We mould and assemble plastic construction toys, and schools and hobbyists ask us for a base on which to build their own robots.
Please design a tracked robot chassis with a powered slewing deck, sold without battery or controller, for 50,000 a year.

1. Payload: 0.5 kg in the middle of the deck.
2. Loaded, it climbs a 20 degree ramp with the deck facing forward, and turns on the spot on a hard floor.
3. Travel at 6 V: at least 0.07 m/s at full working load, and never above 0.2 m/s.
4. The deck turns through at least 500 degrees between its ends of travel, and makes one turn in 15 s or less at working load. With the power off it stays put on the ramp.
5. Users will hold the deck drive against its end of travel. Nothing may break.
6. Supply: 6 V, falling to 4.8 V; at most 2 A with everything stalled. The three motions are controlled separately. All motor leads end loose on the deck.
7. Size with the deck straight: 300 x 190 x 110 mm at most. Tail swing 160 mm radius at most; ground clearance 8 mm at least; mass 0.7 kg at most.
8. The deck also carries the upper works of our 1:14 excavator. From the slew axis, x forward and y left, in mm: six body screws of 2.6 mm from below at (-114, ±53.3), (-33.3, ±56.5), (3, 58.6) and (36.5, -53.5), on seats 15.5 above the floor; a board on 33.3 x 85 hole centres; a 4.5 x 11 switch window; a 29 speaker, fitted but not wired. Seats for cab, boom and their gearboxes follow our body drawing.
9. The undercarriage looks like that excavator's. It runs indoors and on dry paving, and must not scratch floors.
10. Our plastic moulds take two side slides at most. Assembly is by hand with power screwdrivers: no glue, shims or setting by measurement.
11. Works cost: under 9 euros, bought parts included.

---

**What the ramp and the deck ask for**

I allow 0.6 kg for the chassis. With the payload that is 1.1 kg, or 10.8 N. On the ramp the tracks must pull 10.8 × sin 20° = 3.7 N, plus about 1.1 N of rolling resistance: 2.4 N each.

Turning on the spot drags the tracks sideways. With 150 mm of ground contact and a friction of 0.8, the moment is 0.8 × 10.8 × 0.150 / 4 = 0.32 N m. Over a gauge of 128 mm that is 2.5 N a track, or 3.1 N with rolling resistance.

Deck and payload together weigh about 0.67 kg, with their centre some 40 mm behind the pivot. Across the ramp they need 0.67 × 9.81 × 0.040 × sin 20° = 0.09 N m. Friction in a plain bearing of 38 mm radius adds 6.6 × 0.2 × 0.038 = 0.05 N m. The slew drive must give 0.14 N m.

**Three cheap motors and moulded gears**

Ready-made metal gearmotors would save design work, but three of them weigh heavily on a 9 euro product. Bare 130-size brushed motors with gears from our own presses serve the cost aim better. Each stalls at 0.5 A, so all three draw 1.5 A. The 6 V winding runs at 9,100 rpm free and gives 0.98 mN m at half that speed.

**A track drive that fits under the hull**

The sprocket axis lies 21.8 mm above the floor. A case of 12 mm half height leaves 9.8 mm of clearance, and its 1.6 mm wall leaves 10.4 mm for the gears. A reduction of 120 in three stages needs 4.9 a stage, so a wheel of 49 teeth. At module 0.5 that has a pitch radius of 12.3 mm, which does not fit. Four stages do: 10:30, 10:30, 10:36 and 10:37, or 119.9:1. The largest wheel has a tip radius of 9.55 mm.

At an assumed efficiency of 65 per cent each sprocket gets 0.00098 × 119.9 × 0.65 = 0.076 N m. At the track's pitch radius of 19.7 mm that is 3.9 N, against 3.1 N needed. Speed is 0.078 m/s at that load and 0.157 m/s free.

At stall the last mesh carries 0.156 / 0.00925 = 17 N. On 4 mm of face, with a tooth factor of 0.25, the root stress is about 34 MPa. Acetal yields at about 65 MPa, so it takes this for short spells.

Both trains share one flat ABS case, split through the shafts, with the motors back to back. Every gear, pin and shaft is laid into the lower half from above. The last mesh pries the halves apart, so each case screw stands between a sprocket shaft and its last gear pin.

**Rubber loops, kept tight by a spring**

Linked plastic shoes would mean 112 links and their pins for each chassis, fitted by hand, and hard treads on indoor floors. A one-piece rubber loop saves that labour. Each has 56 shoes, 42 mm wide. Thirteen sprocket teeth enter windows between the shoes, and two rows of horns straddle the wheels.

The loop is moulded short. The idler's spring stretches it until the idler stands 3.5 mm forward of where the loop just fits. The spring is then compressed by 2.5 mm and presses with 4.1 × 2.5 = 10 N, or 5 N in each run. Backing at the rated pull puts 2 × 3.9 = 7.8 N on the idler, so the spring holds, with 0.6 mm of idler travel to spare; the loop's tolerance and set must be worked out against that. At stall the spring yields.

Eight rollers turn on hollow axles moulded on the side frames. The screws that hold the frames pass through these axles, so four screws a side do both jobs.

**A deck that turns more than once round**

One lug against another, each 30 degrees wide, would stop the deck after 300 degrees. A slip ring would allow endless turning, but needs four contacts. I put a loose ring with one tab between the two lugs: the deck pushes the tab round until it meets the fixed lug. With a tab of 40 degrees, travel is 720 - 2 × (30 + 40) = 580 degrees. The four track leads pass up an 11 mm bore in the pivot, with a slack loop below it for the twist.

A ball race would turn more easily, but friction takes only 0.05 N m and the deck never exceeds 10 rpm. So the deck's skirt, 76 mm across, slides on an acetal flange. The payload sits 39.5 mm behind the pivot, outside that skirt, and would tip the deck. A disc screwed to the hull's tower holds it down with a gap of 0.2 mm.

**A slew drive that holds, and lets go**

Spur gears alone would need about five stages of 3:1 before the last pinion. A worm on a 21-tooth wheel replaces most of them. Stages of 10:27 and 10:28 follow, then a 12-tooth pinion that walks round a fixed 70-tooth gear: 926:1. At an assumed efficiency of 29 per cent this gives 0.00098 × 926 × 0.29 = 0.26 N m, and one turn in 12 s. A train that loses this much should not run backwards under the deck's weight.

Against a stop, the stalled motor would turn the deck with 0.54 N m at 6 V, and 0.43 N m at 4.8 V. The last gear in the box is therefore sprung on a toothed dog, and ratchets over it at about 0.25 N m on the deck. Greased friction moves that figure between 0.20 and 0.31, an estimate still to be tested; the deck needs 0.14. The spring presses with 9.3 N. One of 12.5 N would hold up to 0.42 N m, hardly less than the motor gives at 4.8 V.

Play in the deck's hub, the shaft and the gearbox's seat can shift the pinion's centre by (0.25 + 0.15 + 0.06) / 2 = 0.23 mm. The module is 0.8 here, with taller teeth, to stay in mesh.

**Materials and moulds**

Deck, hull, frames and cases are ABS, which is stiff and takes thread-forming screws. Most walls are 1.6 to 2 mm, with 0.6 degrees of draft. The hull needs a slide for each inner side frame, so it uses both slides we have. The deck needs one, for the cab's slots. Its bosses, cradles and lugs follow the excavator's upper works.

Wheels and most gears are acetal. The worm wheel and the clutch gear are nylon, because they slide on acetal. The stepped shafts are cold-headed steel, which wastes little metal at this volume. Hubs press on their knurls up to a shoulder or a blind end, so nobody measures a position.

**Bought parts and wiring**

We buy motors, 100 nF suppression capacitors, two thermal cut-outs, speaker, gear pins, leads and 33 screws, 21 of them the same 2.6 x 8. A rib of the hull pinches the track leads. The slew motor's two leads leave through a window in its gearbox lid.

**Assembly and service**

The drive case is closed first and screwed into the hull from below, then the bottom cover goes on. Side frames follow with rollers and idlers, then the sprockets, and the tracks are stretched on with the idlers pushed back. The slew gear drops on its keys, the deck over it, then stop ring, retainer and pivot cover. The slew gearbox goes on last as a unit, and comes off by three screws.

**Check against the brief**

- Payload and ramp: met on torque, 3.9 N a track against 2.4; losses in the rubber are to be tested.
- Turning on the spot: met on paper, 3.9 N against 3.1; to be tested.
- Travel speed: met, 0.078 to 0.157 m/s, within 0.07 to 0.2.
- Slew: met, 580 degrees against 500, and 12 s a turn against 15; under 0.14 N m at 4.8 V it takes about 11 s. Holding without power is to be tested.
- Driving into the stop: to be tested. At 4.8 V the stalled motor gives 0.43 N m, and the clutch slips between 0.20 and 0.31 N m, still above the 0.14 needed. That holds with grease; a dry clutch may stall the motor, and whether it slips at 4.8 V is still to be tested.
- Supply: met, 1.5 A stalled against 2 A; all six leads end on the deck, a pair for each motor. At 4.8 V a track still pulls up to 0.8 × 0.156 / 0.0197 = 6.3 N.
- Size: met, about 265 x 170 mm with the idlers fully forward, and 96 mm high over the leads, within 300 x 190 x 110. Tail swing 145 mm of 160, clearance 9.8 mm against 8: met.
- Mass: about 0.6 kg, to be weighed.
- Excavator interfaces: met for the listed sizes; the body is to be tried on, and the looks are yours to approve.
- Floors: rubber treads, but the sprockets' acetal teeth end 21.8 - 21.4 = 0.4 mm above the floor. Worn treads would let them touch it, so the teeth must be shortened; marking is to be tested.
- Slides: met, two at most. Assembly: open, as the hubs also need a hand press, and the motors' leads, capacitors and cut-outs soldering; you have yet to agree to these.
- Cost: not costed. Bare motors, moulded gears, one-piece tracks and plain bearings serve it, but the sum against 9 euros must be done before release.

The track drives have no clutch. The user's controller must cut a motor after 2 s above 0.35 A, and a common fuse cannot do this. Not every school's controller will, and a stalled motor could then overheat in its ABS housing. Each track motor therefore has a self-resetting thermal cut-out on its can, in one of its leads, which adds two bought parts to the cost. It is 2 mm thick, in the 2.85 mm between the can's flat and the case, and a rib of the upper case keeps it there. It opens at 77 °C, and ABS softens at about 90 °C; that it opens in time at stall, and stays closed in driving, is to be tested. The slew motor fills its box and leaves no room for one, so its clutch must keep it from stalling. If it can still stall when dry, a weaker clutch spring or a taller box with a cut-out is needed. Backing at stall leaves about 2 mm of slack in the track, and the outer sprocket bearing may open by 0.28 mm at stall; both are estimates to be tested. No bearing is sealed, so wet ground and sand are out.

design.py (build123d, millimetres) builds the pieces and their assembly, and ends with product, the parts list, where each made piece names the folder of its shop programs. Its other words: bodies: what moves as one, the first standing still; joins: how the copies of a body hold; joints: a tree, each at 0 in the pose drawn; stops: copies that meet at the end of a range; couples: gears, screws, belts and cables; followers: pushed along until they touch; rolls: how it runs on the floor; springs: their two ends; cables: drawn only; order: each copy with the way it comes from, and how far; show: about six seconds of the product at work; along: threaded on before the wire is fixed; pushed: stays until it is moved on; carries: the load of its use; yearly: how many are made in a year; spec: the ratings, loads, sizes and flows of such a product; drives: what moves each axis; tools: tool points with their payload. Part 1 of 3:

FILE: design.py
"""Tracked robot chassis with a slewing deck: two track drives and one slew drive, each with a 130-size motor."""

import math
from functools import cache

from build123d import *


WALL = 2
THIN = 1.6  # ribs and gear cases
DRAFT = 0.6  # degrees
ROOT_R = 0.6  # where a web or floor meets a wall
PLAY = 0.3  # between moulded pieces that slide
HUB_PLAY, RUNNING_PLAY, LOCATING_PLAY = 0.25, 0.15, 0.06  # of the deck's hub, the slew shaft and the gearbox's fins, which set the centres of the slew mesh
PRESS = 0.02  # interference of acetal on a knurled steel shaft, as a share of its diameter: 47 MPa round the bore
FORK_PRESS = 0.04  # of the ABS fork on its axle
LEAD_IN = 0.4
UP = (Align.CENTER, Align.CENTER, Align.MIN)

# Screws: thread, length, head, head height
SCREW = (2.6, 8, 4.9, 2.16)
SMALL_SCREW = (2.2, 6.5, 4.2, 1.83)
WASHER_SCREW = (2.6, 6.5, 7.8, 1.6)
HUB_SCREW = (2.5, 8, 5, 2.1)
FLUSH_SCREW = (2.2, 6.5, 4.2)  # countersunk, 90 degrees
BOSS_D, PILOT, CLEAR, HEAD_ROOM, WELL_D = 5.4, 2.1, 2.8, 5.6, 8
SMALL_BOSS_D, SMALL_PILOT, SMALL_CLEAR, SMALL_HEAD_ROOM = 4.6, 1.75, 2.4, 4.6
PILOT_DEPTH, GRIP = 7.5, 10

# 130-size motor
CAN_D, CAN_FLATS, CAN_L, CAP_L = 20.1, 15.1, 25, 5
NOSE_D, NOSE_L, TAIL_D, TAIL_L = 6.15, 1.7, 10, 2.3
SHAFT_D, SHAFT_OUT, SHAFT_L = 2, 10, 38
BLOCK_W, BLOCK_H = 8.5, 1.4
TAB_X, TAB_Y, TAB_Z = 5.6, 8.7, -22.5
CUTOUT_SIZE, CUTOUT_Z, CUTOUT_TAILS = (10, 5, 2), -11, [(6.5, -12.3, -23), (7.7, -10, -20.5)]  # on the cans of the track motors; tails: x, z at the body, z at the end
MOTOR_RPM, MOTOR_RATED, MOTOR_STALL = 9100, 0.00098, 0.002  # 6 V winding; N m

# Gearing
MODULE, RING_MODULE = 0.5, 0.8
SHIFT, ADDENDUM, DEDENDUM, BACKLASH = 0.3, 0.9, 1.25, 0.08  # in modules; pinions are shifted out, wheels in
RING_FORM = (1, 1.4, 0.13)  # the last three for the slew mesh: with its centres 0.25 off, it keeps some backlash and a contact ratio of 1.2
PINION_Z, CLUSTER_Z, LAST_CLUSTER_Z, OUTPUT_Z = 10, 30, 36, 37
WORM_WHEEL_Z, SLEW_CLUSTER_Z, CLUTCH_Z, SLEW_PINION_Z, SLEW_GEAR_Z = 21, 27, 28, 12, 70
PIN_D, PIN_BORE, HUB_D, HUB_L = 2, 2.2, 4, 0.4
TRACK_PIN_L, SLEW_PIN_L, PIN_END_PLAY = 12, 18, 0.4
WORM_D, WORM_L, WORM_LEAD = 5, 10, math.pi * MODULE
TRACK_RATIO = CLUSTER_Z ** 2 * LAST_CLUSTER_Z * OUTPUT_Z / PINION_Z ** 4
SLEW_RATIO = WORM_WHEEL_Z * SLEW_CLUSTER_Z * CLUTCH_Z / PINION_Z ** 2 * SLEW_GEAR_Z / SLEW_PINION_Z
TRACK_EFFICIENCY, SLEW_EFFICIENCY = 0.65, 0.29
CLUTCH_HOLD, CLUTCH_SLIP = 0.2, 0.25  # N m on the deck, greased; 0.20 to 0.31 for a friction of 0.1 to 0.2, where the stalled motor gives 0.54 at 6 V and 0.43 at 4.8

# Tracks and wheels
# The track is rubber of 70 Shore A and gives 1.4 mm a newton. It is moulded 1.3% shorter than it runs: the spring takes the idler
# 3.5 forward, which leaves 5 N in each run and 2.5 of take-up. Track and idler are drawn before that stretch
TRACK_Y, TRACK_W, TRACK_T, BAND_T = 64, 42, 3, 1.8
SHOES, SHOE_L, SHOE_FLAT, SHOE_END_T, BOLT_Y = 56, 6.6, 13, 1.9, 11.5
BANDS = [(4.5, 13), (17.5, 19.3)]  # from the middle of the track
HORN_Y, HORN_W, HORN_H = 11.75, 2.5, 2.5
WINDOW_BEVEL = (0.5, 1.2)  # leads the sprocket's teeth in between the shoes
WHEEL_R, WHEEL_W, WHEEL_WALL, SPROCKET_TEETH = 18.8, 20, 1.8, 13
SPROCKET_X, AXLE_Z = -106.5, WHEEL_R + TRACK_T
CAP_D, CAP_OUT, CAP_RIBS, CAP_RIB_R, CAP_BOLTS, CAP_BOLT_R = 24, 19, 16, 6.4, 12, 10.1
TOOTH_H, TOOTH_ROOT, TOOTH_TIP, SPROCKET_HUB_D, IDLER_HUB_D, IDLER_SPOKES, ROLLER_HUB_D = 2.6, 1.8, 1.2, 9.4, 7, 6, 11.4
IDLER_X, IDLER_Z = 94, 25
IDLER_TRAVEL, IDLER_TAKE_UP = 1, 6  # back against the spring, and forward to stretch the track
IDLER_SLOT_X = IDLER_X + (IDLER_TAKE_UP - IDLER_TRAVEL) / 2
IDLER_AXLE_D, IDLER_HEAD_D = 3, 4.5
IDLER_AXLE_Y, IDLER_AXLE_L = 48, 34  # tip and head pass through the guards, and stay in their slots when a side load bends them
ROLLER_R, ROLLER_PITCH = 9, 37
ROLLER_Z = ROLLER_R + TRACK_T
ROLLER_XS = [-67 + k * ROLLER_PITCH for k in range(4)]
FORK_BACK, FORK_H, FORK_T, FORK_ROD_D, FORK_ROD_L = 23, 9, 2.4, 3.8, 25
FORK_HALF = WHEEL_W / 2 + PLAY + FORK_T

# Side frames; their y counts outward from the middle of the hull
FRAME_REAR, FRAME_FRONT, FRAME_LOW, FRAME_TOP = -84, 58, 17, 34
FRAME_SEAM, FRAME_PARTING, FRAME_FACE, FRAME_PROUD = 54, 79, 83.5, 84.7
FRAME_WALL, GUARD_R, GUARD_INNER, ROLLER_HUB_R = 1.8, 12, 49, 6
AXLE_D, AXLE_END, AXLE_FLOOR = 8.5, 52, 2.2
SKID_XS, SKID_R, SKID_HALF = (-48.5, 25.5), 8, 9.5  # they carry the top run between its rows of horns
TOP_RUN_SLOPE = (IDLER_Z - AXLE_Z) / (IDLER_X - SPROCKET_X)
SKIDS = [(x, AXLE_Z + WHEEL_R + (x - SPROCKET_X) * TOP_RUN_SLOPE - PLAY - SKID_R) for x in SKID_XS]
CARRIER_D, CARRIER_RISE, CARRIER_FACE = 8, 1.6, 82.5  # the hub of an imitation carrier roller, outside each skid
GUIDE_REAR, GUARD_BOX_END = 47.5, 73
STEPS, STEP_ZS, FRAME_HEEL = [(-67, -46), (31, 52)], (24.5, 27.5), 14
COIL_X, COIL_PITCH, COIL_TURNS, GUARD_RING = 70, 2.4, 8, (8, 6.5)
GUARD_BOLT_X, GUARD_BOLT_PITCH, GUARD_BOLT_D = 74, (20, 14), 2.6
FRAME_SLOTS = [(-27, 8, 28.5), (-20, -4, 24), (17, 26, 28.5)]

# Hull
HULL_FRONT, HULL_INNER, HULL_LOW, HULL_TOP = 48, 46, 12, 39
ROOF = HULL_TOP - WALL
TOWER_D, TOWER_TOP, CABLE_BORE, SPIGOT_D = 27.3, 59.6, 11, 13.8
RACE_R, RACE_TOP, SEAT_R = 38, 47.3, 22
TOWER_SCREWS = [(10 * math.cos(math.radians(a)), 10 * math.sin(math.radians(a))) for a in (90, 205, 335)]
COVER_SCREWS = [(x, y) for x in (-30, 38) for y in (-36, 36)]
COVER_SEAT, COVER_TOP, COVER_HALF, COVER_RIBS = 26.5, 17.7, HULL_INNER - PLAY - 0.1, (-13, 4, 21)
ROOF_RIBS, RACE_RIBS = [(-21, 4), (21, 6)], 24  # x and depth; count

# Drive case: x from the sprocket shafts, z from its seam
CASE_R, CASE_FRONT, CASE_SHOULDER, CASE_NARROW, CASE_WIDE, CASE_BOSS_END = 12, 65, 18.5, 45.4, 50, 53.75
CASE_MOUNTS = [(x, y) for x in (26.5, 60) for y in (-19, 19)]
CASE_SCREWS = [(6.5, y) for y in (-33.2, 33.2)]  # between each drive shaft and its last gear pin, where the mesh pries the halves apart
CASE_FLOOR, CASE_SPIGOT = 1.3, 1.2
TRACK_MOTOR_Y, BULKHEAD_T, CASE_BOSS_R = 28.5, 2.7, 4.1
WHEEL_T, CLUSTER_L, LAST_CLUSTER_L, MOTOR_PINION_L, OUTPUT_T, OUTPUT_L = 2.5, 6.8, 8.2, 4.5, 4, 6.4
LAST_X = MODULE * (OUTPUT_Z + PINION_Z) / 2
SECOND_X = LAST_X + MODULE * (LAST_CLUSTER_Z + PINION_Z) / 2
FIRST_X = SECOND_X + MODULE * (CLUSTER_Z + PINION_Z) / 2
TRACK_MOTOR_X = FIRST_X + MODULE * (CLUSTER_Z + PINION_Z) / 2
MOTOR_PINION_Y, MOTOR_PINION_END, OUTPUT_Y = 31.6, 1, 41.8
STAGES = [(FIRST_X, 31.5, CLUSTER_L, 29.4), (SECOND_X, 34.8, CLUSTER_L, 32), (LAST_X, 38.1, LAST_CLUSTER_L, 36)]  # x, y of the gear, its length, y of its pin
DRIVE_SHAFT_D, DRIVE_SHAFT_Y, DRIVE_SHAFT_L, HEX_AF, HEX_L = 4, 27, 37.5, 5, 10
DRIVE_JOURNAL_D, DRIVE_SEAT_L = 4.8, OUTPUT_Y + OUTPUT_L - DRIVE_SHAFT_Y
HEX_TAP, HEX_DRILLED, TAP_DRILL = 7.2, 8.2, 2.05

# Pivot
SLEW_POSE, SLEW_TRAVEL = 2.5, 580
GEAR_TOP, GEAR_WEB, KEY_H, HOLD_GAP = 54, 1.8, 3.2, 0.2
KEYS = (0, 120, 240)
CRUSH_RIBS, CRUSH_RIB_D = 6, 1.2  # they centre the slew gear on the tower
DISC_R, DISC_TOP, DISH_R = 26.8, 63.5, 16.1
DISC_LOW = DISC_TOP - THIN
RING_R, LUG_R, TAB_R, LUG_ANGLE, LUG_SPLIT, LUG_GAP = 18.9, 19.5, 23.8, 30, 59.8, 0.7
TAB_ANGLE = (720 - SLEW_TRAVEL) / 2 - LUG_ANGLE
PLATE_R, PLATE_LOW, PLATE_T, PLATE_HUB_R, PLATE_HUB_H = 32.5, 64.5, 1.5, 12.2, 2.5
PLATE_CUTS = [[(19.5, 37), (5, 16.5), (-5, 16.5), (-36, -24), (-50, 0), (-30, 50)], [(8.3, -11.5), (-11, -39), (26.5, -39)]]  # they leave two sectors
PLATE_RIB, PLATE_SOCKET, PLATE_PIP = [(-24, -12), (-11.5, 4)], (24, -10), (20.3, 21.5)
DISC_WINDOW_R, DISC_WINDOW_ANGLE, DISC_WINDOW_SIZE = 19, -76, (3, 2.4)
PLATE_SCREW_R = 29.4
PLATE_SCREWS = [(PLATE_SCREW_R * math.cos(math.radians(a)), PLATE_SCREW_R * math.sin(math.radians(a))) for a in (56, -42, -124)]

# Deck; heights count from its floor
FLOOR, RIM_H, SINK = 59.5, 7.5, 1.5
DECK_LOW, RIM_TOP, WELL_FLOOR = FLOOR - WALL, FLOOR + RIM_H, FLOOR - SINK
ROOT = FLOOR - 1.7  # ribs and bosses start inside the floor
DECK_HALF, TAIL_X, TAIL_R, TAIL_FLANK, TAIL_CORNER_X, TAIL_CORNER_R = 75, -143, 170, 50, -121, 8
BILGE_W, BILGE_H = 2.5, 5.5  # the bevel under the sides and the tail
FRONT_X, BOOM_WALL_X, LEDGE_X, LEDGE_Y, BOOM_Y = 43.3, 38.3, 64, 19.5, -37.5
WELL_R, SKIRT_LOW, HOLD_R, PINION_HOLE = 39.2, 48.5, 26.2, 12.2
CROSS_X, LOW_RIB, CRADLE_H = -90.5, 4.5, 11.5
INNER_RIB_Y, OUTER_RIB_Y, LEFT_RIB_Y = -38.3, -55.3, 64
BIG_BOSS_D, BIG_BOSS_H, BIG_RECESS, CORED_OVER = 8.5, 18, 2.5, 14
TAIL_BOSS, BOARD_REAR, BOARD_FRONT = (-114, 53.3), (-126.3, 42.5), (-93, 42.5)
MID_BOSS_X, MID_BOSS_Y, CAB_BOSS, STEP_BOSS, BOOM_BOSS = -33.3, 56.5, (3, 58.6), (36.5, -53.5), (35, -6.5, 9.5)
BIG_BOSSES = [(x, s * y) for x, y in (TAIL_BOSS, (MID_BOSS_X, MID_BOSS_Y)) for s in (1, -1)] + [CAB_BOSS, STEP_BOSS]
TALL_BOSSES = [(-79.3, -27, 20), (-78.5, 6, 20)]  # x, y, height
CRADLE_BOSS, RIB_BOSS, WELL_BOSS, TWIN_X, FRONT_BOSS_X = (-56.7, -24.5, 20), (-57.4, -52.3, 14.5), (-34, 1, 6.5), -22.6, 28.5
BOSSES = [(x, s * y, CRADLE_H) for x, y in (BOARD_REAR, BOARD_FRONT) for s in (1, -1)] + TALL_BOSSES + [
    CRADLE_BOSS, RIB_BOSS, WELL_BOSS, (TWIN_X, -39.7, 13), (TWIN_X, -47.6, 16), (FRONT_BOSS_X, INNER_RIB_Y, 12.5), (FRONT_BOSS_X, 24.7, 12.5)]
FIN, CAB_REAR_X, CAB_FRONT_X, CAB_RIB_Y, SEAT_RIB_X, TAIL_RIB_X = 1.3, 1.3, 39.8, 51.3, -79, -112
CRADLES, CRADLE_END = [(-72, LOW_RIB, 14), (-45, CRADLE_H, 19), (-8.3, CRADLE_H, 19)], -60.3  # x, low and high part
CORNER_WALL, RIM_FINS, TAIL_LUG_Y, TRAY_RIB_Y = (-29.5, -20.6), (-73, -1), 29.5, 25
BOOM_WALL_H, BOOM_WALLS, BOOM_GUSSETS = 13, [(-33.8, -12.6), (-2.7, LEDGE_Y)], (-29.5, 14.3)
TAIL_LEDGE_W, TAIL_LEDGE_H, CAB_POCKET, CAB_POCKET_DEPTH = 7, 0.7, (41.5, 56.5, 25, 68), 0.3
STEP_END, STEP_Y, STEP_W, STEP_T, STEP_SLOT_X, STEP_SLOT_SIZE, STEP_SLOT_PITCH = 53, -51.5, 21, 2.5, 47.9, (1.3, 8.4), (2.8, 9.8)
SOCKET_D, SOCKET_H, SOCKET_BORE, SOCKET_DEPTH = 5.8, 5, 3.1, 3.7
TRAY = [(-71, 17.5), (-96.5, 17.5), (-104.5, 9.5)]
WINDOW_X, WINDOW_SIZE, PAD_SIZE, PAD_H, PAD_WALL, PAD_SLOPE = -121, (4.5, 11), (10.6, 16.6), 2.5, 1.2, 20
LEDGE_SLOTS, LEDGE_SLOT_SIZE, LEDGE_SLOT_Z, HOOK_PAD_X, HOOK_PAD_H = (32, 62), (11, 2.6), 61.8, 58.5, 0.8
MARK_DEPTH, EJECTOR_D, EJECTORS = 0.15, 6.5, [(-115, 14), (-115, -14), (-94, -63), (-80, -65), (-40, -65), (-5, -66)]
SPEAKER_PANEL, FLOOR_BEAD, BOSS_RECESS = (-95, -62, 30.5, 47), [(-60, 7), (-60, -8), (-56, -12)], (3.4, 1)
RAM_LUG_T, RAM_LUG_R = 2.2, 7
RAM_LUGS, RAM_LUG_END, RAM_SHELF_END, SOCKET_AT = (-29.8, -21.6, 10.3, 18.5), 49.5, 46, (45.8, -64.3)
SPEAKER_AT, SPEAKER_D, SPEAKER_SEAT, SPEAKER_RIM = (-66.5, 55.7), 29, 64.5, 3.3
SPEAKER_SCREW, SPEAKER_TAG_R, SPEAKER_TAGS = (-83.6, 54.3), 11, (226, 250)
SPEAKER_TOP = SPEAKER_SEAT + SPEAKER_RIM
SOUND_HOLE_D, SOUND_HOLES = 3, [(4.5, 6), (9.5, 12)]  # radius and count

# Slew gearbox, in the deck's frame
BOX_SEAM, BOX_TOP, BOX_LOW, SHAFT_BOSS_H = 79.3, 88.5, 66.5, 3.5
BOX_REAR, BOX_STEP, BOX_FRONT, BOX_NEAR, BOX_FAR, BOX_NECK = -70.4, -43.6, -11.5, 5, 42.3, 11.8
BOX_CORNERS, BOX_NOSE_R, BOX_CORNER_R, BOX_EDGE_R = [(-32, BOX_NEAR), (-15, BOX_NEAR), (BOX_FRONT, 9), (BOX_FRONT, 32), (-22.5, BOX_FAR)], 12, 3, 0.6
BOX_WAIST, TERMINAL_WINDOW_X, TERMINAL_WINDOW_HALF = -36.5, -61.2, 8.4
SLEW_CENTRES = RING_MODULE * (SLEW_GEAR_Z + SLEW_PINION_Z) / 2
SLEW_Y = 25
SLEW_AT = (-math.sqrt(SLEW_CENTRES ** 2 - SLEW_Y ** 2), SLEW_Y)
SLEW_MOTOR_X, WORM_X = BOX_STEP - 0.1, -41.5
WORM_WHEEL_AT = (-35.7, SLEW_Y + (WORM_D + MODULE * WORM_WHEEL_Z) / 2)
BOX_SCREWS = [((-57.3, 39.3), 270), ((-38.9, 10.6), 60), ((-14, 37.6), 227)]  # place, and the way to the wall
LID_MOUNTS = [((-59, 9.7), 90), ((-40.3, 45.8), 270)]
BASE_MOUNT = ((-6.5, 30), 180)
LID_MOUNT_LOW, BASE_MOUNT_LOW, EAR_LOW, EAR_FLOOR, EAR_SPIGOT, MOUNT_D, EAR_D = 76.5, 70, 68, 1.5, 1, 6.6, 7.4
SLEW_PIN_LOW, GEAR_SEAT, GEAR_CEILING = 67.5, 69.5, 81.5
WORM_WHEEL_T, DOG_TOP, CLUTCH_T, COLLAR_LOW, COLLAR_T, COLLAR_D, COLLAR_SPIGOT = 3, 74.2, 2.3, 84.4, 2.2, 7.6, 2.6
DOGS, DOG_H, DOG_R, DOG_SLEEVE_D, DOG_SLEEVE_L = 6, 0.7, 5, 5, 4.4
RIDGE_R, RIDGE_FOOT, RIDGE_CREST = 4.7, 44, 6  # outer radius, and degrees spanned: the ramps rise at 30 degrees half way out
SLEW_PINION_LOW, SLEW_PINION_L, SLEW_CLUSTER_T, SLEW_CLUSTER_L = SKIRT_LOW + 0.5, 6.3, 2.2, 7.8
SLEW_SHAFT_L, SLEW_JOURNAL_D, SLEW_FLANGE_D, SLEW_BOSS_D = 43, 3, 4.3, 6.2
GEAR_REST, SLEW_BOSS_END = GEAR_SEAT + 0.1, SLEW_PINION_LOW + SLEW_PINION_L + 0.4
WORM_DEPTH = SLEW_MOTOR_X + SHAFT_OUT - WORM_X

# Springs: wire, outside, active coils, free length, fitted length
IDLER_SPRING = (0.9, 6.8, 8, 19, IDLER_X - FORK_BACK - FRAME_FRONT)  # 4.1 N/mm; just free with the fork at its front stop, where it is fitted
CLUTCH_SPRING = (0.7, 6.8, 6.7, 13.7, COLLAR_LOW - DOG_TOP - CLUTCH_T)  # 9.3 N, and 10.5 N on the crests

# Leads. From the track motors: colour, motor, terminal, lane in the hull, place in the pivot, and the run over the deck
LEAD_D, TINNED_D, TINNED_L = 1.3, 0.6, 3
RELIEF_X, RELIEF_HALF, RELIEF_GAP = -44.4, 11, 1.1  # a rib of the hull pinches the track leads on the drive case
TRACK_LEADS = [
    ("red plastic", 0, 1, 7.6, (-2.4, 2), [(-2.6, 2.6, 70), (-2, 1, 80), (-1, -4, 86), (-2, -12, 88), (-8, -18, 87), (-18, -22, 83), (-30, -23, 79), (-45, -23, 76),
                                           (-56, -20, 75), (-68, -19, 73), (-79, -19, 73), (-90, -22, 71.5), (-97, -25, 70)]),
    ("white plastic", 0, -1, 5.2, (-1, -1.5), [(-1, 0.5, 68), (-4, 4, 75), (-9, 2, 81), (-14, -5, 83), (-22, -15, 84), (-29, -20, 83), (-37, -23, 81), (-44, -22, 80),
                                               (-55, -16, 78), (-64, -13, 77), (-77, -10, 74), (-88, -9, 71), (-98, -13, 68), (-106, -17.5, 66), (-111.5, -20.5, 64)]),
    ("#9a6a45 plastic", 1, -1, 7.6, (1.8, -0.5), [(1.5, 1.5, 68), (1, 8, 72.5), (-2, 16, 71), (-8, 19, 66.2), (-15, 17, 65), (-22, 10, 65), (-28, 3.5, 65.5), (-33, -6, 67),
                                                  (-44, -20, 71), (-56, -33, 73.5), (-70, -39.5, 75), (-82, -43.5, 75.5), (-90, -46.5, 73.5)]),
    ("black plastic", 1, 1, 5.2, (2.4, 2.4), [(3, 3.3, 68), (4, 11, 73), (2, 20, 72), (-3, 25, 67.5), (-10, 23, 65), (-16, 14, 65), (-24, 4, 65), (-33, -4, 65), (-46, -12, 63),
                                              (-60, -15, 62), (-72, -18, 62), (-80, -19, 62), (-85, -18.5, 64.5), (-88.5, -17, 68.5)]),
]
SLEW_LEADS = [
    ("red plastic", 1, [(-62.5, 28, 92), (-59, 22, 94.5), (-59, 16, 95), (-61, 10, 95), (-66, 4, 93), (-73, 1, 90), (-81, 1, 85), (-91, 3, 78), (-99, 4, 72), (-104, 2.5, 67)]),
    ("black plastic", -1, [(-65, 14, 92), (-65, 5, 95), (-67, -4, 93), (-72, -11, 88), (-77, -14, 84), (-84, -15, 79), (-92, -13, 74), (-102, -12, 70), (-108, -11, 67)]),
]


def polar(radius, angle, centre=(0, 0)):
    return centre[0] + radius * math.cos(math.radians(angle)), centre[1] + radius * math.sin(math.radians(angle))


def bearing(a, b):
    return math.degrees(math.atan2(b[1] - a[1], b[0] - a[0]))


def apex(a, from_a, b, from_b):
    """The point at these distances from a and b, to the left of the line from a to b."""
    span = math.dist(a, b)
    return polar(from_a, bearing(a, b) + math.degrees(math.acos((from_a ** 2 + span ** 2 - from_b ** 2) / (2 * from_a * span))), a)


def meshed(angle, teeth, other_teeth, way):
    """The angle of a gear that lies toward way from a gear standing at angle, so that their teeth mesh."""
    return way + 180 + 180 / other_teeth - (angle - way) * teeth / other_teeth


SLEW_CLUSTER_AT = apex(WORM_WHEEL_AT, MODULE * (PINION_Z + SLEW_CLUSTER_Z) / 2, SLEW_AT, MODULE * (PINION_Z + CLUTCH_Z) / 2)


def lean(height):
    return abs(height) * math.tan(math.radians(DRAFT))


def tight(d):
    """The bore of an acetal hub that is pressed on a shaft of d."""
    return d * (1 - PRESS)


def tower_d(z):
    return TOWER_D - 2 * lean(z - HULL_TOP)


def level(z):
    return Plane.XY.offset(z)


def side_plane(y):
    """The plane at y outward on the right side, in which sketches read x, z."""
    return Plane.XZ.offset(y)


def oblong(x0, x1, y0, y1):
    with BuildSketch(mode=Mode.PRIVATE) as shape:
        with Locations(((x0 + x1) / 2, (y0 + y1) / 2)):
            Rectangle(abs(x1 - x0), abs(y1 - y0))
    return shape.sketch


def outline(*corners):
    with BuildSketch(mode=Mode.PRIVATE) as shape:
        Polygon(*corners, align=None)
    face = shape.face()
    return Sketch([face if face.normal_at().Z > 0 else -face])


def sector(inner, outer, middle, span):
    with BuildSketch(mode=Mode.PRIVATE) as shape:
        with BuildLine():
            arcs = [CenterArc((0, 0), r, middle - span / 2, span) for r in (inner, outer)]
            Line(arcs[0] @ 0, arcs[1] @ 0)
            Line(arcs[0] @ 1, arcs[1] @ 1)
        make_face()
    return shape.sketch


def inset(sketch, amount):
    return Sketch([Face(sketch.face().outer_wire().offset_2d(-amount, kind=Kind.INTERSECTION))])


def drafted(sketch, plane, height, angle=DRAFT):
    """The sketch extruded from the plane, narrowing as it goes."""
    with BuildPart(mode=Mode.PRIVATE) as solid:
        extrude(sketch.moved(plane.location), abs(height), dir=plane.z_dir * math.copysign(1, height))
        walls = [f for f in solid.faces() if abs(f.normal_at().dot(plane.z_dir)) < 0.1]
        draft(walls, plane, math.copysign(angle, height) if angle > 0 else -math.copysign(angle, height))
    return solid.part


def post(at, d, start, end, plane=Plane.XY):
    """A round post, or the pin of a hole, of diameter d at start; it narrows toward end."""
    root = Plane(plane.from_local_coords((*at, start)), z_dir=plane.z_dir * math.copysign(1, end - start))
    return Solid.make_cone(d / 2, d / 2 - lean(end - start), abs(end - start), root)


def rod(at, d, start, end, plane=Plane.XY):
    return Solid.make_cylinder(d / 2, abs(end - start), Plane(plane.from_local_coords((*at, min(start, end))), z_dir=plane.z_dir))


def funnel(at, d, mouth, toward, plane=Plane.XY, size=LEAD_IN):
    """The lead-in of a hole of diameter d."""
    return Solid.make_cone(d / 2 + size, d / 2 - 0.1, size + 0.1, Plane(plane.from_local_coords((*at, mouth)), z_dir=plane.z_dir * math.copysign(1, toward - mouth)))


def pilot(at, d, mouth, floor, plane=Plane.XY):
    """A drafted hole with a lead-in; d is its size half way down a screw's grip."""
    way = plane.z_dir * math.copysign(1, floor - mouth)
    return post(at, d + lean(min(abs(floor - mouth), GRIP)), mouth, floor, plane) + Solid.make_cone(d / 2 + 0.35, d / 2 - 0.05, 0.4, Plane(plane.from_local_coords((*at, mouth)), z_dir=way))


def rib(a, b, top, thick=THIN, root=ROOT, datum=FLOOR):
    """A drafted rib from a to b. top: its height, or the corners (along, height) of its upper edge."""
    length = math.dist(a, b)
    edge = top if isinstance(top, list) else [(0, top)]
    with BuildPart(mode=Mode.PRIVATE) as blade:
        add(drafted(oblong(0, length, -thick / 2, thick / 2), level(root), datum - root + max(h for _, h in edge)))
        if len(edge) > 1:
            corners = [(-1, root - 1), (-1, datum + edge[0][1]), *((s, datum + h) for s, h in edge), (length + 1, datum + edge[-1][1]), (length + 1, root - 1)]
            extrude(Plane.XZ * outline(*corners), thick, both=True, mode=Mode.INTERSECT)
    return blade.part.moved(Location((*a, 0), bearing(a, b)))


def gusset(at, way, reach, high, low=0.3):
    """A triangular rib that leans on a boss."""
    return rib(at, polar(reach, way, at), [(3, high), (reach, low)], FIN)


def turned(*corners):
    """Revolves the section (radius, z) about z in the part being built."""
    revolve(Plane.XZ * outline(*corners), Axis.Z)


def teeth(count, module=MODULE, shift=-SHIFT, form=(ADDENDUM, DEDENDUM, BACKLASH)):
    """An involute gear outline, 20 degrees, with a tooth on +x."""
    pressure, pitch, (addendum, dedendum, backlash) = math.radians(20), module * count / 2, form
    base, tip, root = pitch * math.cos(pressure), pitch + module * (addendum + shift), pitch - module * (dedendum - shift)
    involute = lambda a: math.tan(a) - a
    half = lambda r: math.degrees((math.pi / 2 + 2 * shift * math.tan(pressure) - backlash) / count + involute(pressure) - involute(math.acos(min(base / r, 1))))
    foot = base if base > root + 0.1 * module else root
    flank = [foot, 0.6 * foot + 0.4 * tip, tip]
    with BuildSketch(mode=Mode.PRIVATE) as shape:
        with BuildLine() as line:
            for way in (1, -1):
                ThreePointArc(*(polar(r, way * half(r)) for r in flank))
                if foot > root:
                    Line(polar(root, way * half(foot)), polar(foot, way * half(foot)))
            CenterArc((0, 0), tip, -half(tip), 2 * half(tip))
            CenterArc((0, 0), root, half(foot), 360 / count - 2 * half(foot))
            add([edge.rotate(Axis.Z, k * 360 / count) for edge in line.edges() for k in range(1, count)])
        make_face()
    face = shape.face()
    return Sketch([face if face.normal_at().Z > 0 else -face])


def bore(d, mouth, end):
    """A bore along z with a lead-in at its mouth, in the part being built. A long one is drafted, and has d in its middle."""
    r, inside, taper = d / 2, mouth + math.copysign(0.3, end - mouth), lean(end - mouth) / 2 if abs(end - mouth) > GRIP else 0
    revolve(Plane.XZ * outline((0, mouth), (r + taper + 0.17, mouth), (r + taper, inside), (r - taper, end), (0, end)), Axis.Z, mode=Mode.SUBTRACT)


def journal(at, d, mouth, end):
    """A drafted bearing bore with a lead-in; d is its size at the narrow end."""
    return pilot(at, d + 2 * lean(end - mouth) - lean(min(abs(end - mouth), GRIP)), mouth, end)


# ---------------------------------------------------------------- deck


@cache
def deck_plan():
    flank_x = TAIL_X + TAIL_R - math.sqrt(TAIL_R ** 2 - TAIL_FLANK ** 2)
    with BuildSketch(mode=Mode.PRIVATE) as plan:
        with BuildLine():
            Polyline((TAIL_CORNER_X, -DECK_HALF), (FRONT_X, -DECK_HALF), (FRONT_X, BOOM_Y), (BOOM_WALL_X, BOOM_Y), (BOOM_WALL_X, LEDGE_Y),
                     (LEDGE_X, LEDGE_Y), (LEDGE_X, DECK_HALF), (TAIL_CORNER_X, DECK_HALF))
            tail = ThreePointArc((flank_x, -TAIL_FLANK), (TAIL_X, 0), (flank_x, TAIL_FLANK))
            TangentArc(tail @ 1, (TAIL_CORNER_X, DECK_HALF), tangent=tail % 1)
            TangentArc(tail @ 0, (TAIL_CORNER_X, -DECK_HALF), tangent=-(tail % 0))
        make_face()
        fillet(plan.vertices().filter_by_position(Axis.X, TAIL_CORNER_X - 1, TAIL_CORNER_X + 1), TAIL_CORNER_R)
    return plan.sketch


def bilged(wall):
    """The body of the deck, less a wall all round, bevelled under its sides and tail."""
    with BuildPart(mode=Mode.PRIVATE) as body:
        add(drafted(inset(deck_plan(), wall) if wall else deck_plan(), level(RIM_TOP), DECK_LOW + wall - RIM_TOP))
        bottom, part = body.faces().sort_by(Axis.Z)[0], 1 - wall / 5
        chamfer(bottom.edges().filter_by(lambda e: e.center().X < 0), BILGE_W * part, BILGE_H * part, reference=bottom)
    return body.part


def skirt_plan(wall):
    with BuildSketch(mode=Mode.PRIVATE) as plan:
        Circle(RACE_R - wall)
        with Locations(SLEW_AT):
            Circle(PINION_HOLE / 2 + WALL + PLAY - wall)
    return plan.sketch


def well_plan(grow=0.0):
    """The sunk floor round the pivot: a full circle under the retainer, a wider half behind it."""
    with BuildSketch(mode=Mode.PRIVATE) as plan:
        Circle(WELL_R + grow)
        add(oblong(grow, 50, -50, 50), mode=Mode.SUBTRACT)
        add(oblong(-50, 50, -50, INNER_RIB_Y + 2 - grow), mode=Mode.SUBTRACT)
        Circle(HOLD_R - 0.8 + grow)
    return plan.sketch


def tray_plan(grow=0.0):
    """The shallow tray behind the well."""
    plan = outline(*TRAY, *((x, -y) for x, y in TRAY[::-1]))
    return inset(plan, -grow) if grow else plan


def pad_pocket(grow=0.0):
    """The hollow under the pad of the switch window."""
    long, wide = (v / 2 - PAD_WALL + WALL * math.tan(math.radians(PAD_SLOPE)) + grow for v in PAD_SIZE)
    return drafted(oblong(WINDOW_X - long, WINDOW_X + long, -wide, wide), level(DECK_LOW), WALL + PAD_H - PAD_WALL + grow / 4, PAD_SLOPE)


def deck_pilots():
    """Place, pilot size and top of every boss that takes a tapping screw from above."""
    small = [(at, LID_MOUNT_LOW) for at, _ in LID_MOUNTS] + [(BASE_MOUNT[0], BASE_MOUNT_LOW), (BOOM_BOSS[:2], FLOOR + BOOM_BOSS[2])] + [(at, PLATE_LOW) for at in PLATE_SCREWS]
    return [((x, y), PILOT, FLOOR + h) for x, y, h in BOSSES] + [(at, SMALL_PILOT, top) for at, top in small]


def deck_ribs():
    side = DECK_HALF - 1
    across = lambda x, y0, y1, top, thick=THIN, root=ROOT: rib((x, y0), (x, y1), top, thick, root)
    along = lambda y, x0, x1, top, thick=THIN: rib((x0, y), (x1, y), top, thick)
    (corner_x, corner_y), (cradle_x, cradle_y, _), boom_x = CORNER_WALL, CRADLE_BOSS, BOOM_WALL_X - WALL / 2
    # the grid
    ribs = [
        across(CROSS_X, -side, side, RIM_H),
        across(CAB_FRONT_X, LEDGE_Y + 1, side, RIM_H, WALL),
        across(CAB_REAR_X, 38, side, RIM_H),
        across(-70, 70.2, side, RIM_H),
        across(TAIL_RIB_X, 71.5, side, RIM_H - 0.5, 3),
        along(OUTER_RIB_Y, CROSS_X, 35, LOW_RIB),
        along(INNER_RIB_Y, CROSS_X, -70, LOW_RIB),
        along(INNER_RIB_Y, -70.5, -64.5, 0.8),
        *(rib(a, b, 0.3, FIN) for a, b in zip(FLOOR_BEAD, FLOOR_BEAD[1:])),
        along(INNER_RIB_Y, -60.5, FRONT_X - 1, [(9.8, LOW_RIB), (10, CRADLE_H), (33, CRADLE_H), (33.2, LOW_RIB), (45, LOW_RIB), (45.2, CRADLE_H), (64.6, CRADLE_H), (64.8, LOW_RIB)]),
        along(LEFT_RIB_Y, CROSS_X, SEAT_RIB_X, LOW_RIB),
        along(LEFT_RIB_Y, -54, CAB_FRONT_X, LOW_RIB),
        along(CAB_RIB_Y, CAB_REAR_X, CAB_FRONT_X, LOW_RIB),
        along(47, CROSS_X, SEAT_RIB_X, RIM_H),
        along(49.5, 55, LEDGE_X - 1, [(0, 9), (5, 9), (5.2, 7)]),
    ]
    # cradles for the boom and bucket gearboxes of the whole toy
    ribs += [across(x, INNER_RIB_Y, CRADLE_END, [(9, low), (10.2, high), (16.3, high), (17.3, high - 1.5), (22, 0.3)]) for x, low, high in CRADLES]
    ribs += [along(y, CROSS_X + WALL, -79.8, [(0, 6), (2.5, 13.5)], FIN) for y in (-31.5, -43.3)]
    ribs += [
        along(corner_y, corner_x - 9, corner_x + THIN / 2, CRADLE_H),
        across(corner_x, corner_y, INNER_RIB_Y, [(11.8, CRADLE_H), (12, 6)]),
        along(cradle_y, cradle_x - 2.3, -66, [(0, 14), (7, 8)], FIN),
        across(-66, cradle_y + 4, cradle_y - 3, [(5, 9), (7, 0.3)], FIN),
    ]
    # gussets and ties of the bosses
    ribs += [
        across(cradle_x, cradle_y - 2.3, cradle_y - 5, [(0.5, 13), (2.7, 0.3)], FIN),
        across(TWIN_X, -50, -58.5, [(5, 11), (8.5, 0.3)], FIN),
        across(TWIN_X, -42, -45.4, RIM_H, FIN),
        across(RIB_BOSS[0], -54.5, -58, [(1.5, 10), (3.5, 0.3)], FIN),
        across(FRONT_BOSS_X, -40.6, -45, 5, FIN),
        across(FRONT_BOSS_X, 22.5, 18.5, 7, FIN),
        rib((WELL_BOSS[0], -1.2), (-36.5, -4), 4, FIN),
        across(MID_BOSS_X, MID_BOSS_Y + 3.5, side, RIM_H),
        across(MID_BOSS_X, -MID_BOSS_Y - 3.5, -side, [(10, 11), (13, RIM_H - 0.5)]),
        along(STEP_BOSS[1], STEP_BOSS[0] + 3.5, FRONT_X - 1, RIM_H, 4.4),
        across(STEP_BOSS[0] - 1, STEP_BOSS[1] - 3.5, -side, [(10, CRADLE_H), (13.5, 10), (15.8, RIM_H - 0.5)]),
    ]
    for x, y, _ in TALL_BOSSES:
        ribs += [gusset((x, y), 180, 7.5, 17), gusset((x, y), 0, 6.5, 18)]
    ribs += [gusset(LID_MOUNTS[0][0], way, 8.5, 16) for way in (0, 180)]
    # fins along the right rim, and the boom wall with its notch
    ribs += [across(x, -68.3, -side, [(0.3, 11), (3.5, 10), (5, RIM_H - 0.5)], FIN) for x in RIM_FINS]
    ribs += [across(boom_x, y0, y1, BOOM_WALL_H, WALL, RIM_TOP) for y0, y1 in BOOM_WALLS]
    ribs += [along(y, boom_x, boom_x - 4.3, [(1.5, 11), (4.3, 0.3)], FIN) for y in BOOM_GUSSETS]
    # the tail: three lugs for the cover, and the webs of its corner bosses
    ribs += [along(0, TAIL_X + 1, TAIL_X + 7, [(0.8, 7), (1.8, 8.5), (4.8, 8.5), (6, 7)])]
    for s in (1, -1):
        big, rear, front = ((x, s * y) for x, y in (TAIL_BOSS, BOARD_REAR, BOARD_FRONT))
        ribs += [rib(polar(3.6, bearing(big, end), big), end, RIM_H) for end in (rear, front, (-119.3, s * 73.2))]
        ribs += [along(s * TAIL_LUG_Y, TAIL_X + 3.5, TAIL_X + 11, [(0.8, 7), (2, 8.5), (5.5, 8.5), (7.5, 2)]), along(s * TRAY_RIB_Y, -131, -107, 0.4)]
    return ribs


@cache
def make_deck():
    with BuildPart() as deck:
        add(bilged(0))
        add(bilged(WALL), mode=Mode.SUBTRACT)
        # ledge inside the tail
        with BuildSketch(level(FLOOR)):
            add(inset(deck_plan(), 2.4))
            add(inset(deck_plan(), TAIL_LEDGE_W), mode=Mode.SUBTRACT)
            add(oblong(TAIL_RIB_X, LEDGE_X, -DECK_HALF, DECK_HALF), mode=Mode.SUBTRACT)
        extrude(amount=TAIL_LEDGE_H)
        # sunk floors, with the wall following them underneath
        for plan in (well_plan, tray_plan):
            extrude(level(DECK_LOW) * plan(THIN), SINK, dir=(0, 0, -1))
            extrude(level(FLOOR) * plan(), SINK, dir=(0, 0, -1), mode=Mode.SUBTRACT)
        extrude(level(FLOOR) * oblong(*CAB_POCKET), -CAB_POCKET_DEPTH, mode=Mode.SUBTRACT)
        # ejector marks, the panel beside the speaker, and the pads under the cab's hooks
        with BuildSketch(level(FLOOR)):
            with Locations(*EJECTORS):
                Circle(EJECTOR_D / 2)
            add(oblong(*SPEAKER_PANEL))
        extrude(amount=-MARK_DEPTH, mode=Mode.SUBTRACT)
        with BuildSketch(level(FLOOR)):
            add([oblong(HOOK_PAD_X, LEDGE_X - 1, y - LEDGE_SLOT_SIZE[0] / 2, y + LEDGE_SLOT_SIZE[0] / 2) for y in LEDGE_SLOTS])
        extrude(amount=HOOK_PAD_H)
        # the skirt that carries the deck, the hub that centres it, hold-down ring and stop lug
        add(drafted(skirt_plan(0), level(ROOT), SKIRT_LOW - ROOT) - drafted(skirt_plan(WALL), level(ROOT), SKIRT_LOW - ROOT, -DRAFT))
        add(rod((0, 0), 2 * DISH_R, GEAR_TOP + 1, TOWER_TOP - PLAY))
        turned((HOLD_R - 1.8, ROOT), (HOLD_R + 0.05, ROOT), (HOLD_R, DISC_LOW - HOLD_GAP), (HOLD_R - 1.75, DISC_LOW - HOLD_GAP))
        extrude(level(ROOT) * sector(LUG_R, HOLD_R - 1, 0, LUG_ANGLE), LUG_SPLIT - LUG_GAP / 2 - ROOT)
        hub = ((0, 0), tower_d(GEAR_TOP + 1) + HUB_PLAY, GEAR_TOP + 1, TOWER_TOP)
        add([post(*hub), funnel(*hub)], mode=Mode.SUBTRACT)
        within = bilged(0.2) + Solid.make_box(300, 200, 30, Plane((-150, -100, RIM_TOP - 2)))
        add([blade & within for blade in deck_ribs()])
        # speaker seat
        add(post(SPEAKER_AT, SPEAKER_D + 3.4, ROOT, SPEAKER_TOP - PLAY))
        add(post(SPEAKER_SCREW, BOSS_D, ROOT, SPEAKER_TOP - PLAY))  # lower than the rim, so that the screw presses the speaker
        add([post(SPEAKER_AT, SPEAKER_D + 0.4, SPEAKER_TOP + 0.1, SPEAKER_SEAT), post(SPEAKER_AT, SPEAKER_D - 2, SPEAKER_SEAT + 0.1, FLOOR)], mode=Mode.SUBTRACT)
        with Locations((*SPEAKER_AT, FLOOR)):
            for radius, count in SOUND_HOLES:
                with PolarLocations(radius, count):
                    Cylinder(SOUND_HOLE_D / 2, 2 * WALL + 1, mode=Mode.SUBTRACT)
        # switch window in its pad
        pad, window = (oblong(WINDOW_X - a / 2, WINDOW_X + a / 2, -b / 2, b / 2) for a, b in (PAD_SIZE, WINDOW_SIZE))
        add(drafted(pad, level(FLOOR), PAD_H, PAD_SLOPE))
        add([pad_pocket(), drafted(window, level(FLOOR + PAD_H), -PAD_H)], mode=Mode.SUBTRACT)
        # bosses
        add([post(at, BIG_BOSS_D + 0.3, ROOT, FLOOR + BIG_BOSS_H) for at in BIG_BOSSES] + [post(BOX_SCREWS[1][0], 4.3, ROOT, EAR_LOW + 3)]
            + [post(at, BOSS_D + 0.2 if d == PILOT else SMALL_BOSS_D + 2 * lean(top - FLOOR), ROOT, top) for at, d, top in deck_pilots()])
        holes = [pilot(SPEAKER_SCREW, PILOT, SPEAKER_TOP - PLAY, FLOOR + 0.3), pilot(BOX_SCREWS[1][0], SMALL_PILOT, EAR_LOW + 3, FLOOR)]
        for at, d, top in deck_pilots():
            if top - FLOOR > CORED_OVER:  # cored from below
                holes += [pilot(at, d, top, top - GRIP), post(at, d + 0.7, DECK_LOW - SINK, top - GRIP - FIN)]
            else:
                holes += [pilot(at, d, top, FLOOR - 0.5)]
        holes += [post((x, y), BOSS_RECESS[0], FLOOR + high, FLOOR + high - BOSS_RECESS[1]) for x, y, high in TALL_BOSSES]
        top = FLOOR + BIG_BOSS_H
        for at in BIG_BOSSES:
            holes += [post(at, 6.2, top, top - BIG_RECESS), rod(at, CLEAR, DECK_LOW, top), post(at, HEAD_ROOM, DECK_LOW - 0.1, top - BIG_RECESS - WALL)]
        add(holes + [rod(SLEW_AT, PINION_HOLE, GEAR_TOP, FLOOR)], mode=Mode.SUBTRACT)
        # lugs for the boom rams
        for y in RAM_LUGS:
            with BuildPart():
                add(drafted(oblong(BOOM_WALL_X - 1, RAM_LUG_END + 1, y - RAM_LUG_T / 2, y + RAM_LUG_T / 2), level(RIM_TOP), -RAM_LUG_R - 1))
                with BuildSketch(Plane.XZ):
                    add(ear((RAM_LUG_END - RAM_LUG_R, RIM_TOP), 180, 2 * RAM_LUG_R, RAM_LUG_R))
                extrude(amount=50, both=True, mode=Mode.INTERSECT)
        extrude(level(RIM_TOP - 3) * oblong(BOOM_WALL_X - 1, RAM_SHELF_END, RAM_LUGS[0], RAM_LUGS[1]), -THIN)
        # slotted step and handrail socket
        with BuildSketch(level(RIM_TOP)):
            add(oblong(FRONT_X - 1, STEP_END, STEP_Y - STEP_W / 2, STEP_Y + STEP_W / 2))
            with Locations((STEP_SLOT_X, STEP_Y)):
                with GridLocations(*STEP_SLOT_PITCH, 3, 2):
                    Rectangle(*STEP_SLOT_SIZE, mode=Mode.SUBTRACT)
        extrude(amount=-STEP_T)
        add(post(SOCKET_AT, SOCKET_D, RIM_TOP, RIM_TOP - SOCKET_H))
        add(post(SOCKET_AT, SOCKET_BORE, RIM_TOP, RIM_TOP - SOCKET_DEPTH), mode=Mode.SUBTRACT)
        # slots for the cab's hooks
        with Locations(*((LEDGE_X, y, LEDGE_SLOT_Z) for y in LEDGE_SLOTS)):
            Box(2 * WALL + 1, *LEDGE_SLOT_SIZE, mode=Mode.SUBTRACT)
    return deck.part


@cache
def make_pivot_cover():
    with BuildPart() as cover:
        with BuildSketch():
            Circle(PLATE_R)
            add([outline(*corners) for corners in PLATE_CUTS], mode=Mode.SUBTRACT)
        extrude(amount=PLATE_T)
        turned((0, PLATE_T), (PLATE_HUB_R, PLATE_T), (PLATE_HUB_R, PLATE_T + PLATE_HUB_H), (0, PLATE_T + PLATE_HUB_H))
        fillet(cover.edges().group_by(Axis.Z)[-1], 0.8)
        add([rod((0, 0), 2 * (PLATE_HUB_R - PLATE_T), 0, PLATE_HUB_H), rod((0, 0), SPIGOT_D + 2 * PLAY, 0, 5)], mode=Mode.SUBTRACT)
        add(rib(*PLATE_RIB, 0.6, 1.2, 1, PLATE_T))
        add([post(PLATE_SOCKET, 3.9, 1, PLATE_T + 4), post(PLATE_PIP, 3.2, 1, PLATE_T + 1.5)])
        add([rod(PLATE_SOCKET, 1.5, PLATE_T + 0.5, 6), *(rod(at, SMALL_CLEAR, 0, PLATE_T) for at in PLATE_SCREWS)], mode=Mode.SUBTRACT)
        add([funnel(at, SMALL_CLEAR, PLATE_T, 0, size=(FLUSH_SCREW[2] - SMALL_CLEAR) / 2) for at in PLATE_SCREWS], mode=Mode.SUBTRACT)
    return cover.part


@cache
def make_retainer():
    """Stands on the tower at z = 0."""
    low, top, pipe = DISC_LOW - TOWER_TOP, DISC_TOP - TOWER_TOP, PLATE_LOW + PLATE_HUB_H - TOWER_TOP
    r, R = CABLE_BORE / 2, SPIGOT_D / 2
    with BuildPart() as retainer:
        turned((r + 0.5, -2.8), (R - 0.3, -2.8), (R, -2.5), (R, 0), (DISH_R, 0), (DISH_R, low), (DISC_R, low), (DISC_R, top), (DISH_R - THIN, top), (DISH_R - THIN, THIN),
               (R + 0.07, THIN), (R, pipe), (r + 0.6, pipe), (r + 0.08, pipe - 0.6), (r, 0), (r + 0.03, -2.3))
        extrude(level(low) * sector(LUG_R, TAB_R, 0, LUG_ANGLE), LUG_SPLIT + LUG_GAP / 2 - DISC_LOW)  # stop lug
        with Locations(Location((*polar(DISC_WINDOW_R, DISC_WINDOW_ANGLE), top), DISC_WINDOW_ANGLE + 90)):
            Box(*DISC_WINDOW_SIZE, 2 * THIN, mode=Mode.SUBTRACT)
        add([rod(polar(math.hypot(*at), bearing((0, 0), at) - SLEW_POSE), CLEAR, 0, THIN) for at in TOWER_SCREWS], mode=Mode.SUBTRACT)
    return retainer.part


@cache
def make_stop_ring():
    high = DISC_LOW - WELL_FLOOR - PLAY
    with BuildPart() as ring:
        with BuildSketch(level(high / 2)):
            Circle(RING_R)
            add(sector(RING_R - 1, TAB_R, 180, TAB_ANGLE))
            Circle(DISH_R + PLAY, mode=Mode.SUBTRACT)
        extrude(amount=high / 2, both=True)
    return ring.part


@cache
def make_slew_gear():
    """Its flange lies on the hull's slew ring, and is the thrust washer under the deck's skirt."""
    high = GEAR_TOP - RACE_TOP
    web = high - GEAR_WEB
    with BuildPart() as gear:
        extrude(teeth(SLEW_GEAR_Z, RING_MODULE, form=RING_FORM), high)
        Cylinder(RACE_R, SKIRT_LOW - RACE_TOP, align=UP)
        revolve(Plane.XZ * outline((15.4, 0), (24.8, 0), (24.7, web), (15.5, web)), Axis.Z, mode=Mode.SUBTRACT)
        add([drafted(oblong(15, 25.2, -THIN / 2, THIN / 2), level(web), -KEY_H).rotate(Axis.Z, a) for a in KEYS])
        seat = ((0, 0), tower_d(RACE_TOP) + PLAY, 0, high)
        add(post(*seat), mode=Mode.SUBTRACT)
        add([post(polar((tower_d(GEAR_TOP) + CRUSH_RIB_D) / 2, k * 360 / CRUSH_RIBS), CRUSH_RIB_D, high, 0) for k in range(CRUSH_RIBS)])
        add(funnel((0, 0), tower_d(RACE_TOP), 0, high), mode=Mode.SUBTRACT)
    return gear.part


# ---------------------------------------------------------------- slew gearbox


@cache
def box_plan():
    near, far = SLEW_Y - BOX_NECK, SLEW_Y + BOX_NECK
    with BuildSketch(mode=Mode.PRIVATE) as plan:
        add(outline((BOX_REAR, near), (BOX_WAIST, near), *BOX_CORNERS, (BOX_STEP, BOX_FAR), (BOX_STEP, far), (BOX_REAR, far)))
        fillet(plan.vertices().filter_by(lambda v: v.X > BOX_WAIST and v.Y > SLEW_Y), BOX_NOSE_R)
        fillet(plan.vertices().filter_by(lambda v: v.Y < near - 1), BOX_CORNER_R)
    return plan.sketch


def ear(at, way, d, reach):
    """A round ear with straight cheeks that run to the wall."""
    with BuildSketch(mode=Mode.PRIVATE) as shape:
        with BuildLine():
            CenterArc((0, 0), d / 2, 90, 180)
            Polyline((0, -d / 2), (reach, -d / 2), (reach, d / 2), (0, d / 2))
        make_face()
    return shape.sketch.moved(Location((*at, 0), way))


def slew_motor_seats():
    """The bores that take the two bosses of the slew motor."""
    return [rod((SLEW_Y, BOX_SEAM), TAIL_D + 0.1, BOX_REAR, BOX_REAR + 2, Plane.YZ), rod((SLEW_Y, BOX_SEAM), NOSE_D + 0.1, BOX_STEP - 1, BOX_STEP + 2, Plane.YZ)]


def box_bulkhead(end):
    return drafted(oblong(BOX_STEP, BOX_STEP + THIN, SLEW_Y - BOX_NECK + 1, SLEW_Y + BOX_NECK - 1), level(BOX_SEAM), end - BOX_SEAM, -DRAFT)

@cache
def make_slew_lid():
    ceiling = BOX_TOP - THIN
    pin_bosses = [(WORM_WHEEL_AT, GEAR_CEILING), (SLEW_CLUSTER_AT, GEAR_SEAT + SLEW_CLUSTER_L + PLAY)]
    with BuildPart() as lid:
        add(drafted(box_plan(), level(BOX_SEAM), BOX_TOP - BOX_SEAM))
        fillet(lid.edges().group_by(Axis.Z)[-1], BOX_EDGE_R)
        add([drafted(ear(at, way, SMALL_BOSS_D, 5), level(BOX_SEAM), BOX_TOP - BOX_SEAM) for at, way in BOX_SCREWS])
        add([rod(at, SMALL_BOSS_D - 0.2, BOX_SEAM - EAR_SPIGOT, BOX_SEAM) for at, _ in BOX_SCREWS])
        for at, way in LID_MOUNTS:
            add([drafted(ear(at, way, MOUNT_D, 5), level(BOX_SEAM), BOX_TOP - BOX_SEAM), rod(at, MOUNT_D - 0.04, LID_MOUNT_LOW, BOX_SEAM)])
        add(drafted(inset(box_plan(), THIN), level(BOX_SEAM), ceiling - BOX_SEAM), mode=Mode.SUBTRACT)
        add(box_bulkhead(ceiling))
        add([post(at, 4.3, ceiling, end) for at, end in pin_bosses])
        add([rod(SLEW_AT, 6, BOX_TOP, BOX_TOP + 0.8), post(SLEW_AT, 4.2, BOX_TOP, BOX_TOP + SHAFT_BOSS_H)])
        holes = slew_motor_seats() + [journal(SLEW_AT, SHAFT_D + RUNNING_PLAY, ceiling, BOX_TOP + SHAFT_BOSS_H)]
        holes += [journal(at, PIN_D + 0.03, end, SLEW_PIN_LOW + SLEW_PIN_L + PIN_END_PLAY) for at, end in pin_bosses]
        holes += [pilot(at, SMALL_PILOT, BOX_SEAM - EAR_SPIGOT, ceiling) for at, _ in BOX_SCREWS]
        for at, _ in LID_MOUNTS:
            holes += [post(at, SMALL_HEAD_ROOM, BOX_TOP, LID_MOUNT_LOW + EAR_FLOOR), rod(at, SMALL_CLEAR, LID_MOUNT_LOW, BOX_SEAM)]
        add(holes, mode=Mode.SUBTRACT)
        extrude(level(ceiling - 0.1) * oblong(BOX_REAR + THIN + 0.15, TERMINAL_WINDOW_X, SLEW_Y - TERMINAL_WINDOW_HALF, SLEW_Y + TERMINAL_WINDOW_HALF), WALL, mode=Mode.SUBTRACT)  # over the terminals
    return lid.part


def box_hollow(wall):
    """The body of the slew case base, less a wall all round: shallow under the motor, deep under the gears."""
    plan = inset(box_plan(), wall) if wall else box_plan()
    with BuildPart(mode=Mode.PRIVATE) as body:
        add(drafted(plan, level(BOX_SEAM), BOX_LOW + wall - BOX_SEAM))
        step, under = BOX_STEP + wall + 0.3 * bool(wall), 2 * BOX_SEAM - BOX_TOP + wall
        extrude(Plane.XZ * outline((-80, under), (step + 0.1, under), (step + 0.3, 60), (-80, 60)), 60, both=True, mode=Mode.SUBTRACT)
    return body.part


def box_pilot():
    """Four fins round the shaft's boss, which centre the gearbox in the deck's hole"""
    r = (PINION_HOLE - LOCATING_PLAY) / 2
    with BuildPart(mode=Mode.PRIVATE) as fins:
        add([drafted(oblong(-r - 1, r + 1, -FIN / 2, FIN / 2), level(BOX_LOW), SLEW_BOSS_END - BOX_LOW).rotate(Axis.Z, a) for a in (45, -45)])
        edge = [(r + lean(BOX_LOW - WELL_FLOOR), BOX_LOW), (r, WELL_FLOOR), (r, SLEW_BOSS_END + LEAD_IN), (r - LEAD_IN, SLEW_BOSS_END)]
        revolve(Plane.XZ * outline((0, BOX_LOW), *edge, (0, SLEW_BOSS_END)), Axis.Z, mode=Mode.INTERSECT)
    return fins.part.moved(Location((*SLEW_AT, 0), bearing((0, 0), SLEW_AT)))


@cache
def make_slew_base():
    floor = BOX_LOW + THIN
    with BuildPart() as base:
        add(box_hollow(0))
        add([drafted(ear(at, way, EAR_D, 3.4), level(BOX_SEAM), (EAR_LOW if at[0] > BOX_STEP else 2 * BOX_SEAM - BOX_TOP) - BOX_SEAM) for at, way in BOX_SCREWS])
        add(drafted(ear(*BASE_MOUNT, MOUNT_D, 6.2), level(BOX_SEAM), BASE_MOUNT_LOW - BOX_SEAM))
        add(box_hollow(THIN), mode=Mode.SUBTRACT)
        add(box_bulkhead(2 * BOX_SEAM - BOX_TOP + THIN))
        add([rod(at, 4.6, floor, GEAR_SEAT) for at in (WORM_WHEEL_AT, SLEW_CLUSTER_AT)] + [rod(SLEW_AT, SLEW_BOSS_D, floor, GEAR_SEAT)])
        add([post(SLEW_AT, SLEW_BOSS_D, BOX_LOW, SLEW_BOSS_END), box_pilot()])
        mouth = SLEW_JOURNAL_D + RUNNING_PLAY + 2 * lean(GEAR_SEAT - SLEW_BOSS_END)
        holes = slew_motor_seats() + [post(SLEW_AT, mouth, GEAR_SEAT, SLEW_BOSS_END), funnel(SLEW_AT, mouth, GEAR_SEAT, SLEW_BOSS_END, size=0.15)]
        holes += [pilot(at, PIN_D + 0.05, GEAR_SEAT, SLEW_PIN_LOW) for at in (WORM_WHEEL_AT, SLEW_CLUSTER_AT)]
        for at, _ in BOX_SCREWS:
            seat = BOX_SEAM - EAR_SPIGOT
            holes += [rod(at, SMALL_BOSS_D, seat, BOX_SEAM), rod(at, SMALL_CLEAR, EAR_LOW, seat), post(at, SMALL_HEAD_ROOM + 0.1, EAR_LOW, seat - EAR_FLOOR)]
        holes += [post(BASE_MOUNT[0], SMALL_HEAD_ROOM, BOX_SEAM, BASE_MOUNT_LOW + EAR_FLOOR), rod(BASE_MOUNT[0], SMALL_CLEAR, BASE_MOUNT_LOW, BOX_SEAM)]
        add(holes, mode=Mode.SUBTRACT)
    return base.part


@cache
def make_worm():
    """Its blind bore stops on the tip of the motor's shaft."""
    tip, root = WORM_D / 2 + ADDENDUM * MODULE, WORM_D / 2 - 1.15 * MODULE
    half = lambda r: WORM_LEAD / 4 + 0.05 + (r - WORM_D / 2) * math.tan(math.radians(20))
    start = (WORM_WHEEL_AT[0] - WORM_X) % WORM_LEAD - 2 * WORM_LEAD
    with BuildPart(mode=Mode.PRIVATE) as groove:
        with BuildLine() as helix:
            Helix(WORM_LEAD, WORM_LEAD, WORM_D / 2)
        with BuildSketch(Plane.XZ):
            Polygon((root, -half(root)), (tip + 0.1, -half(tip + 0.1)), (tip + 0.1, half(tip + 0.1)), (root, half(root)), align=None)
        sweep(path=helix.line, is_frenet=True)
    with BuildPart() as worm:
        Cylinder(tip, WORM_L, rotation=(0, 0, 45), align=UP)
        for k in range(int(WORM_L / WORM_LEAD) + 3):
            add(groove.part.moved(Location((0, 0, start + k * WORM_LEAD))), mode=Mode.SUBTRACT)
        bore(tight(SHAFT_D), 0, WORM_DEPTH)
    return worm.part


def cluster(wheel_teeth, wheel_t, length):
    """A wheel and a pinion in one, running free on a pin."""
    with BuildPart() as gear:
        Cylinder(HUB_D / 2, HUB_L, align=UP)
        extrude(level(HUB_L) * teeth(wheel_teeth, shift=0 if wheel_teeth == WORM_WHEEL_Z else -SHIFT), wheel_t)
        extrude(level(HUB_L + wheel_t) * teeth(PINION_Z, shift=SHIFT), length - HUB_L - wheel_t)
        bore(PIN_BORE, length, 0)
    return gear.part
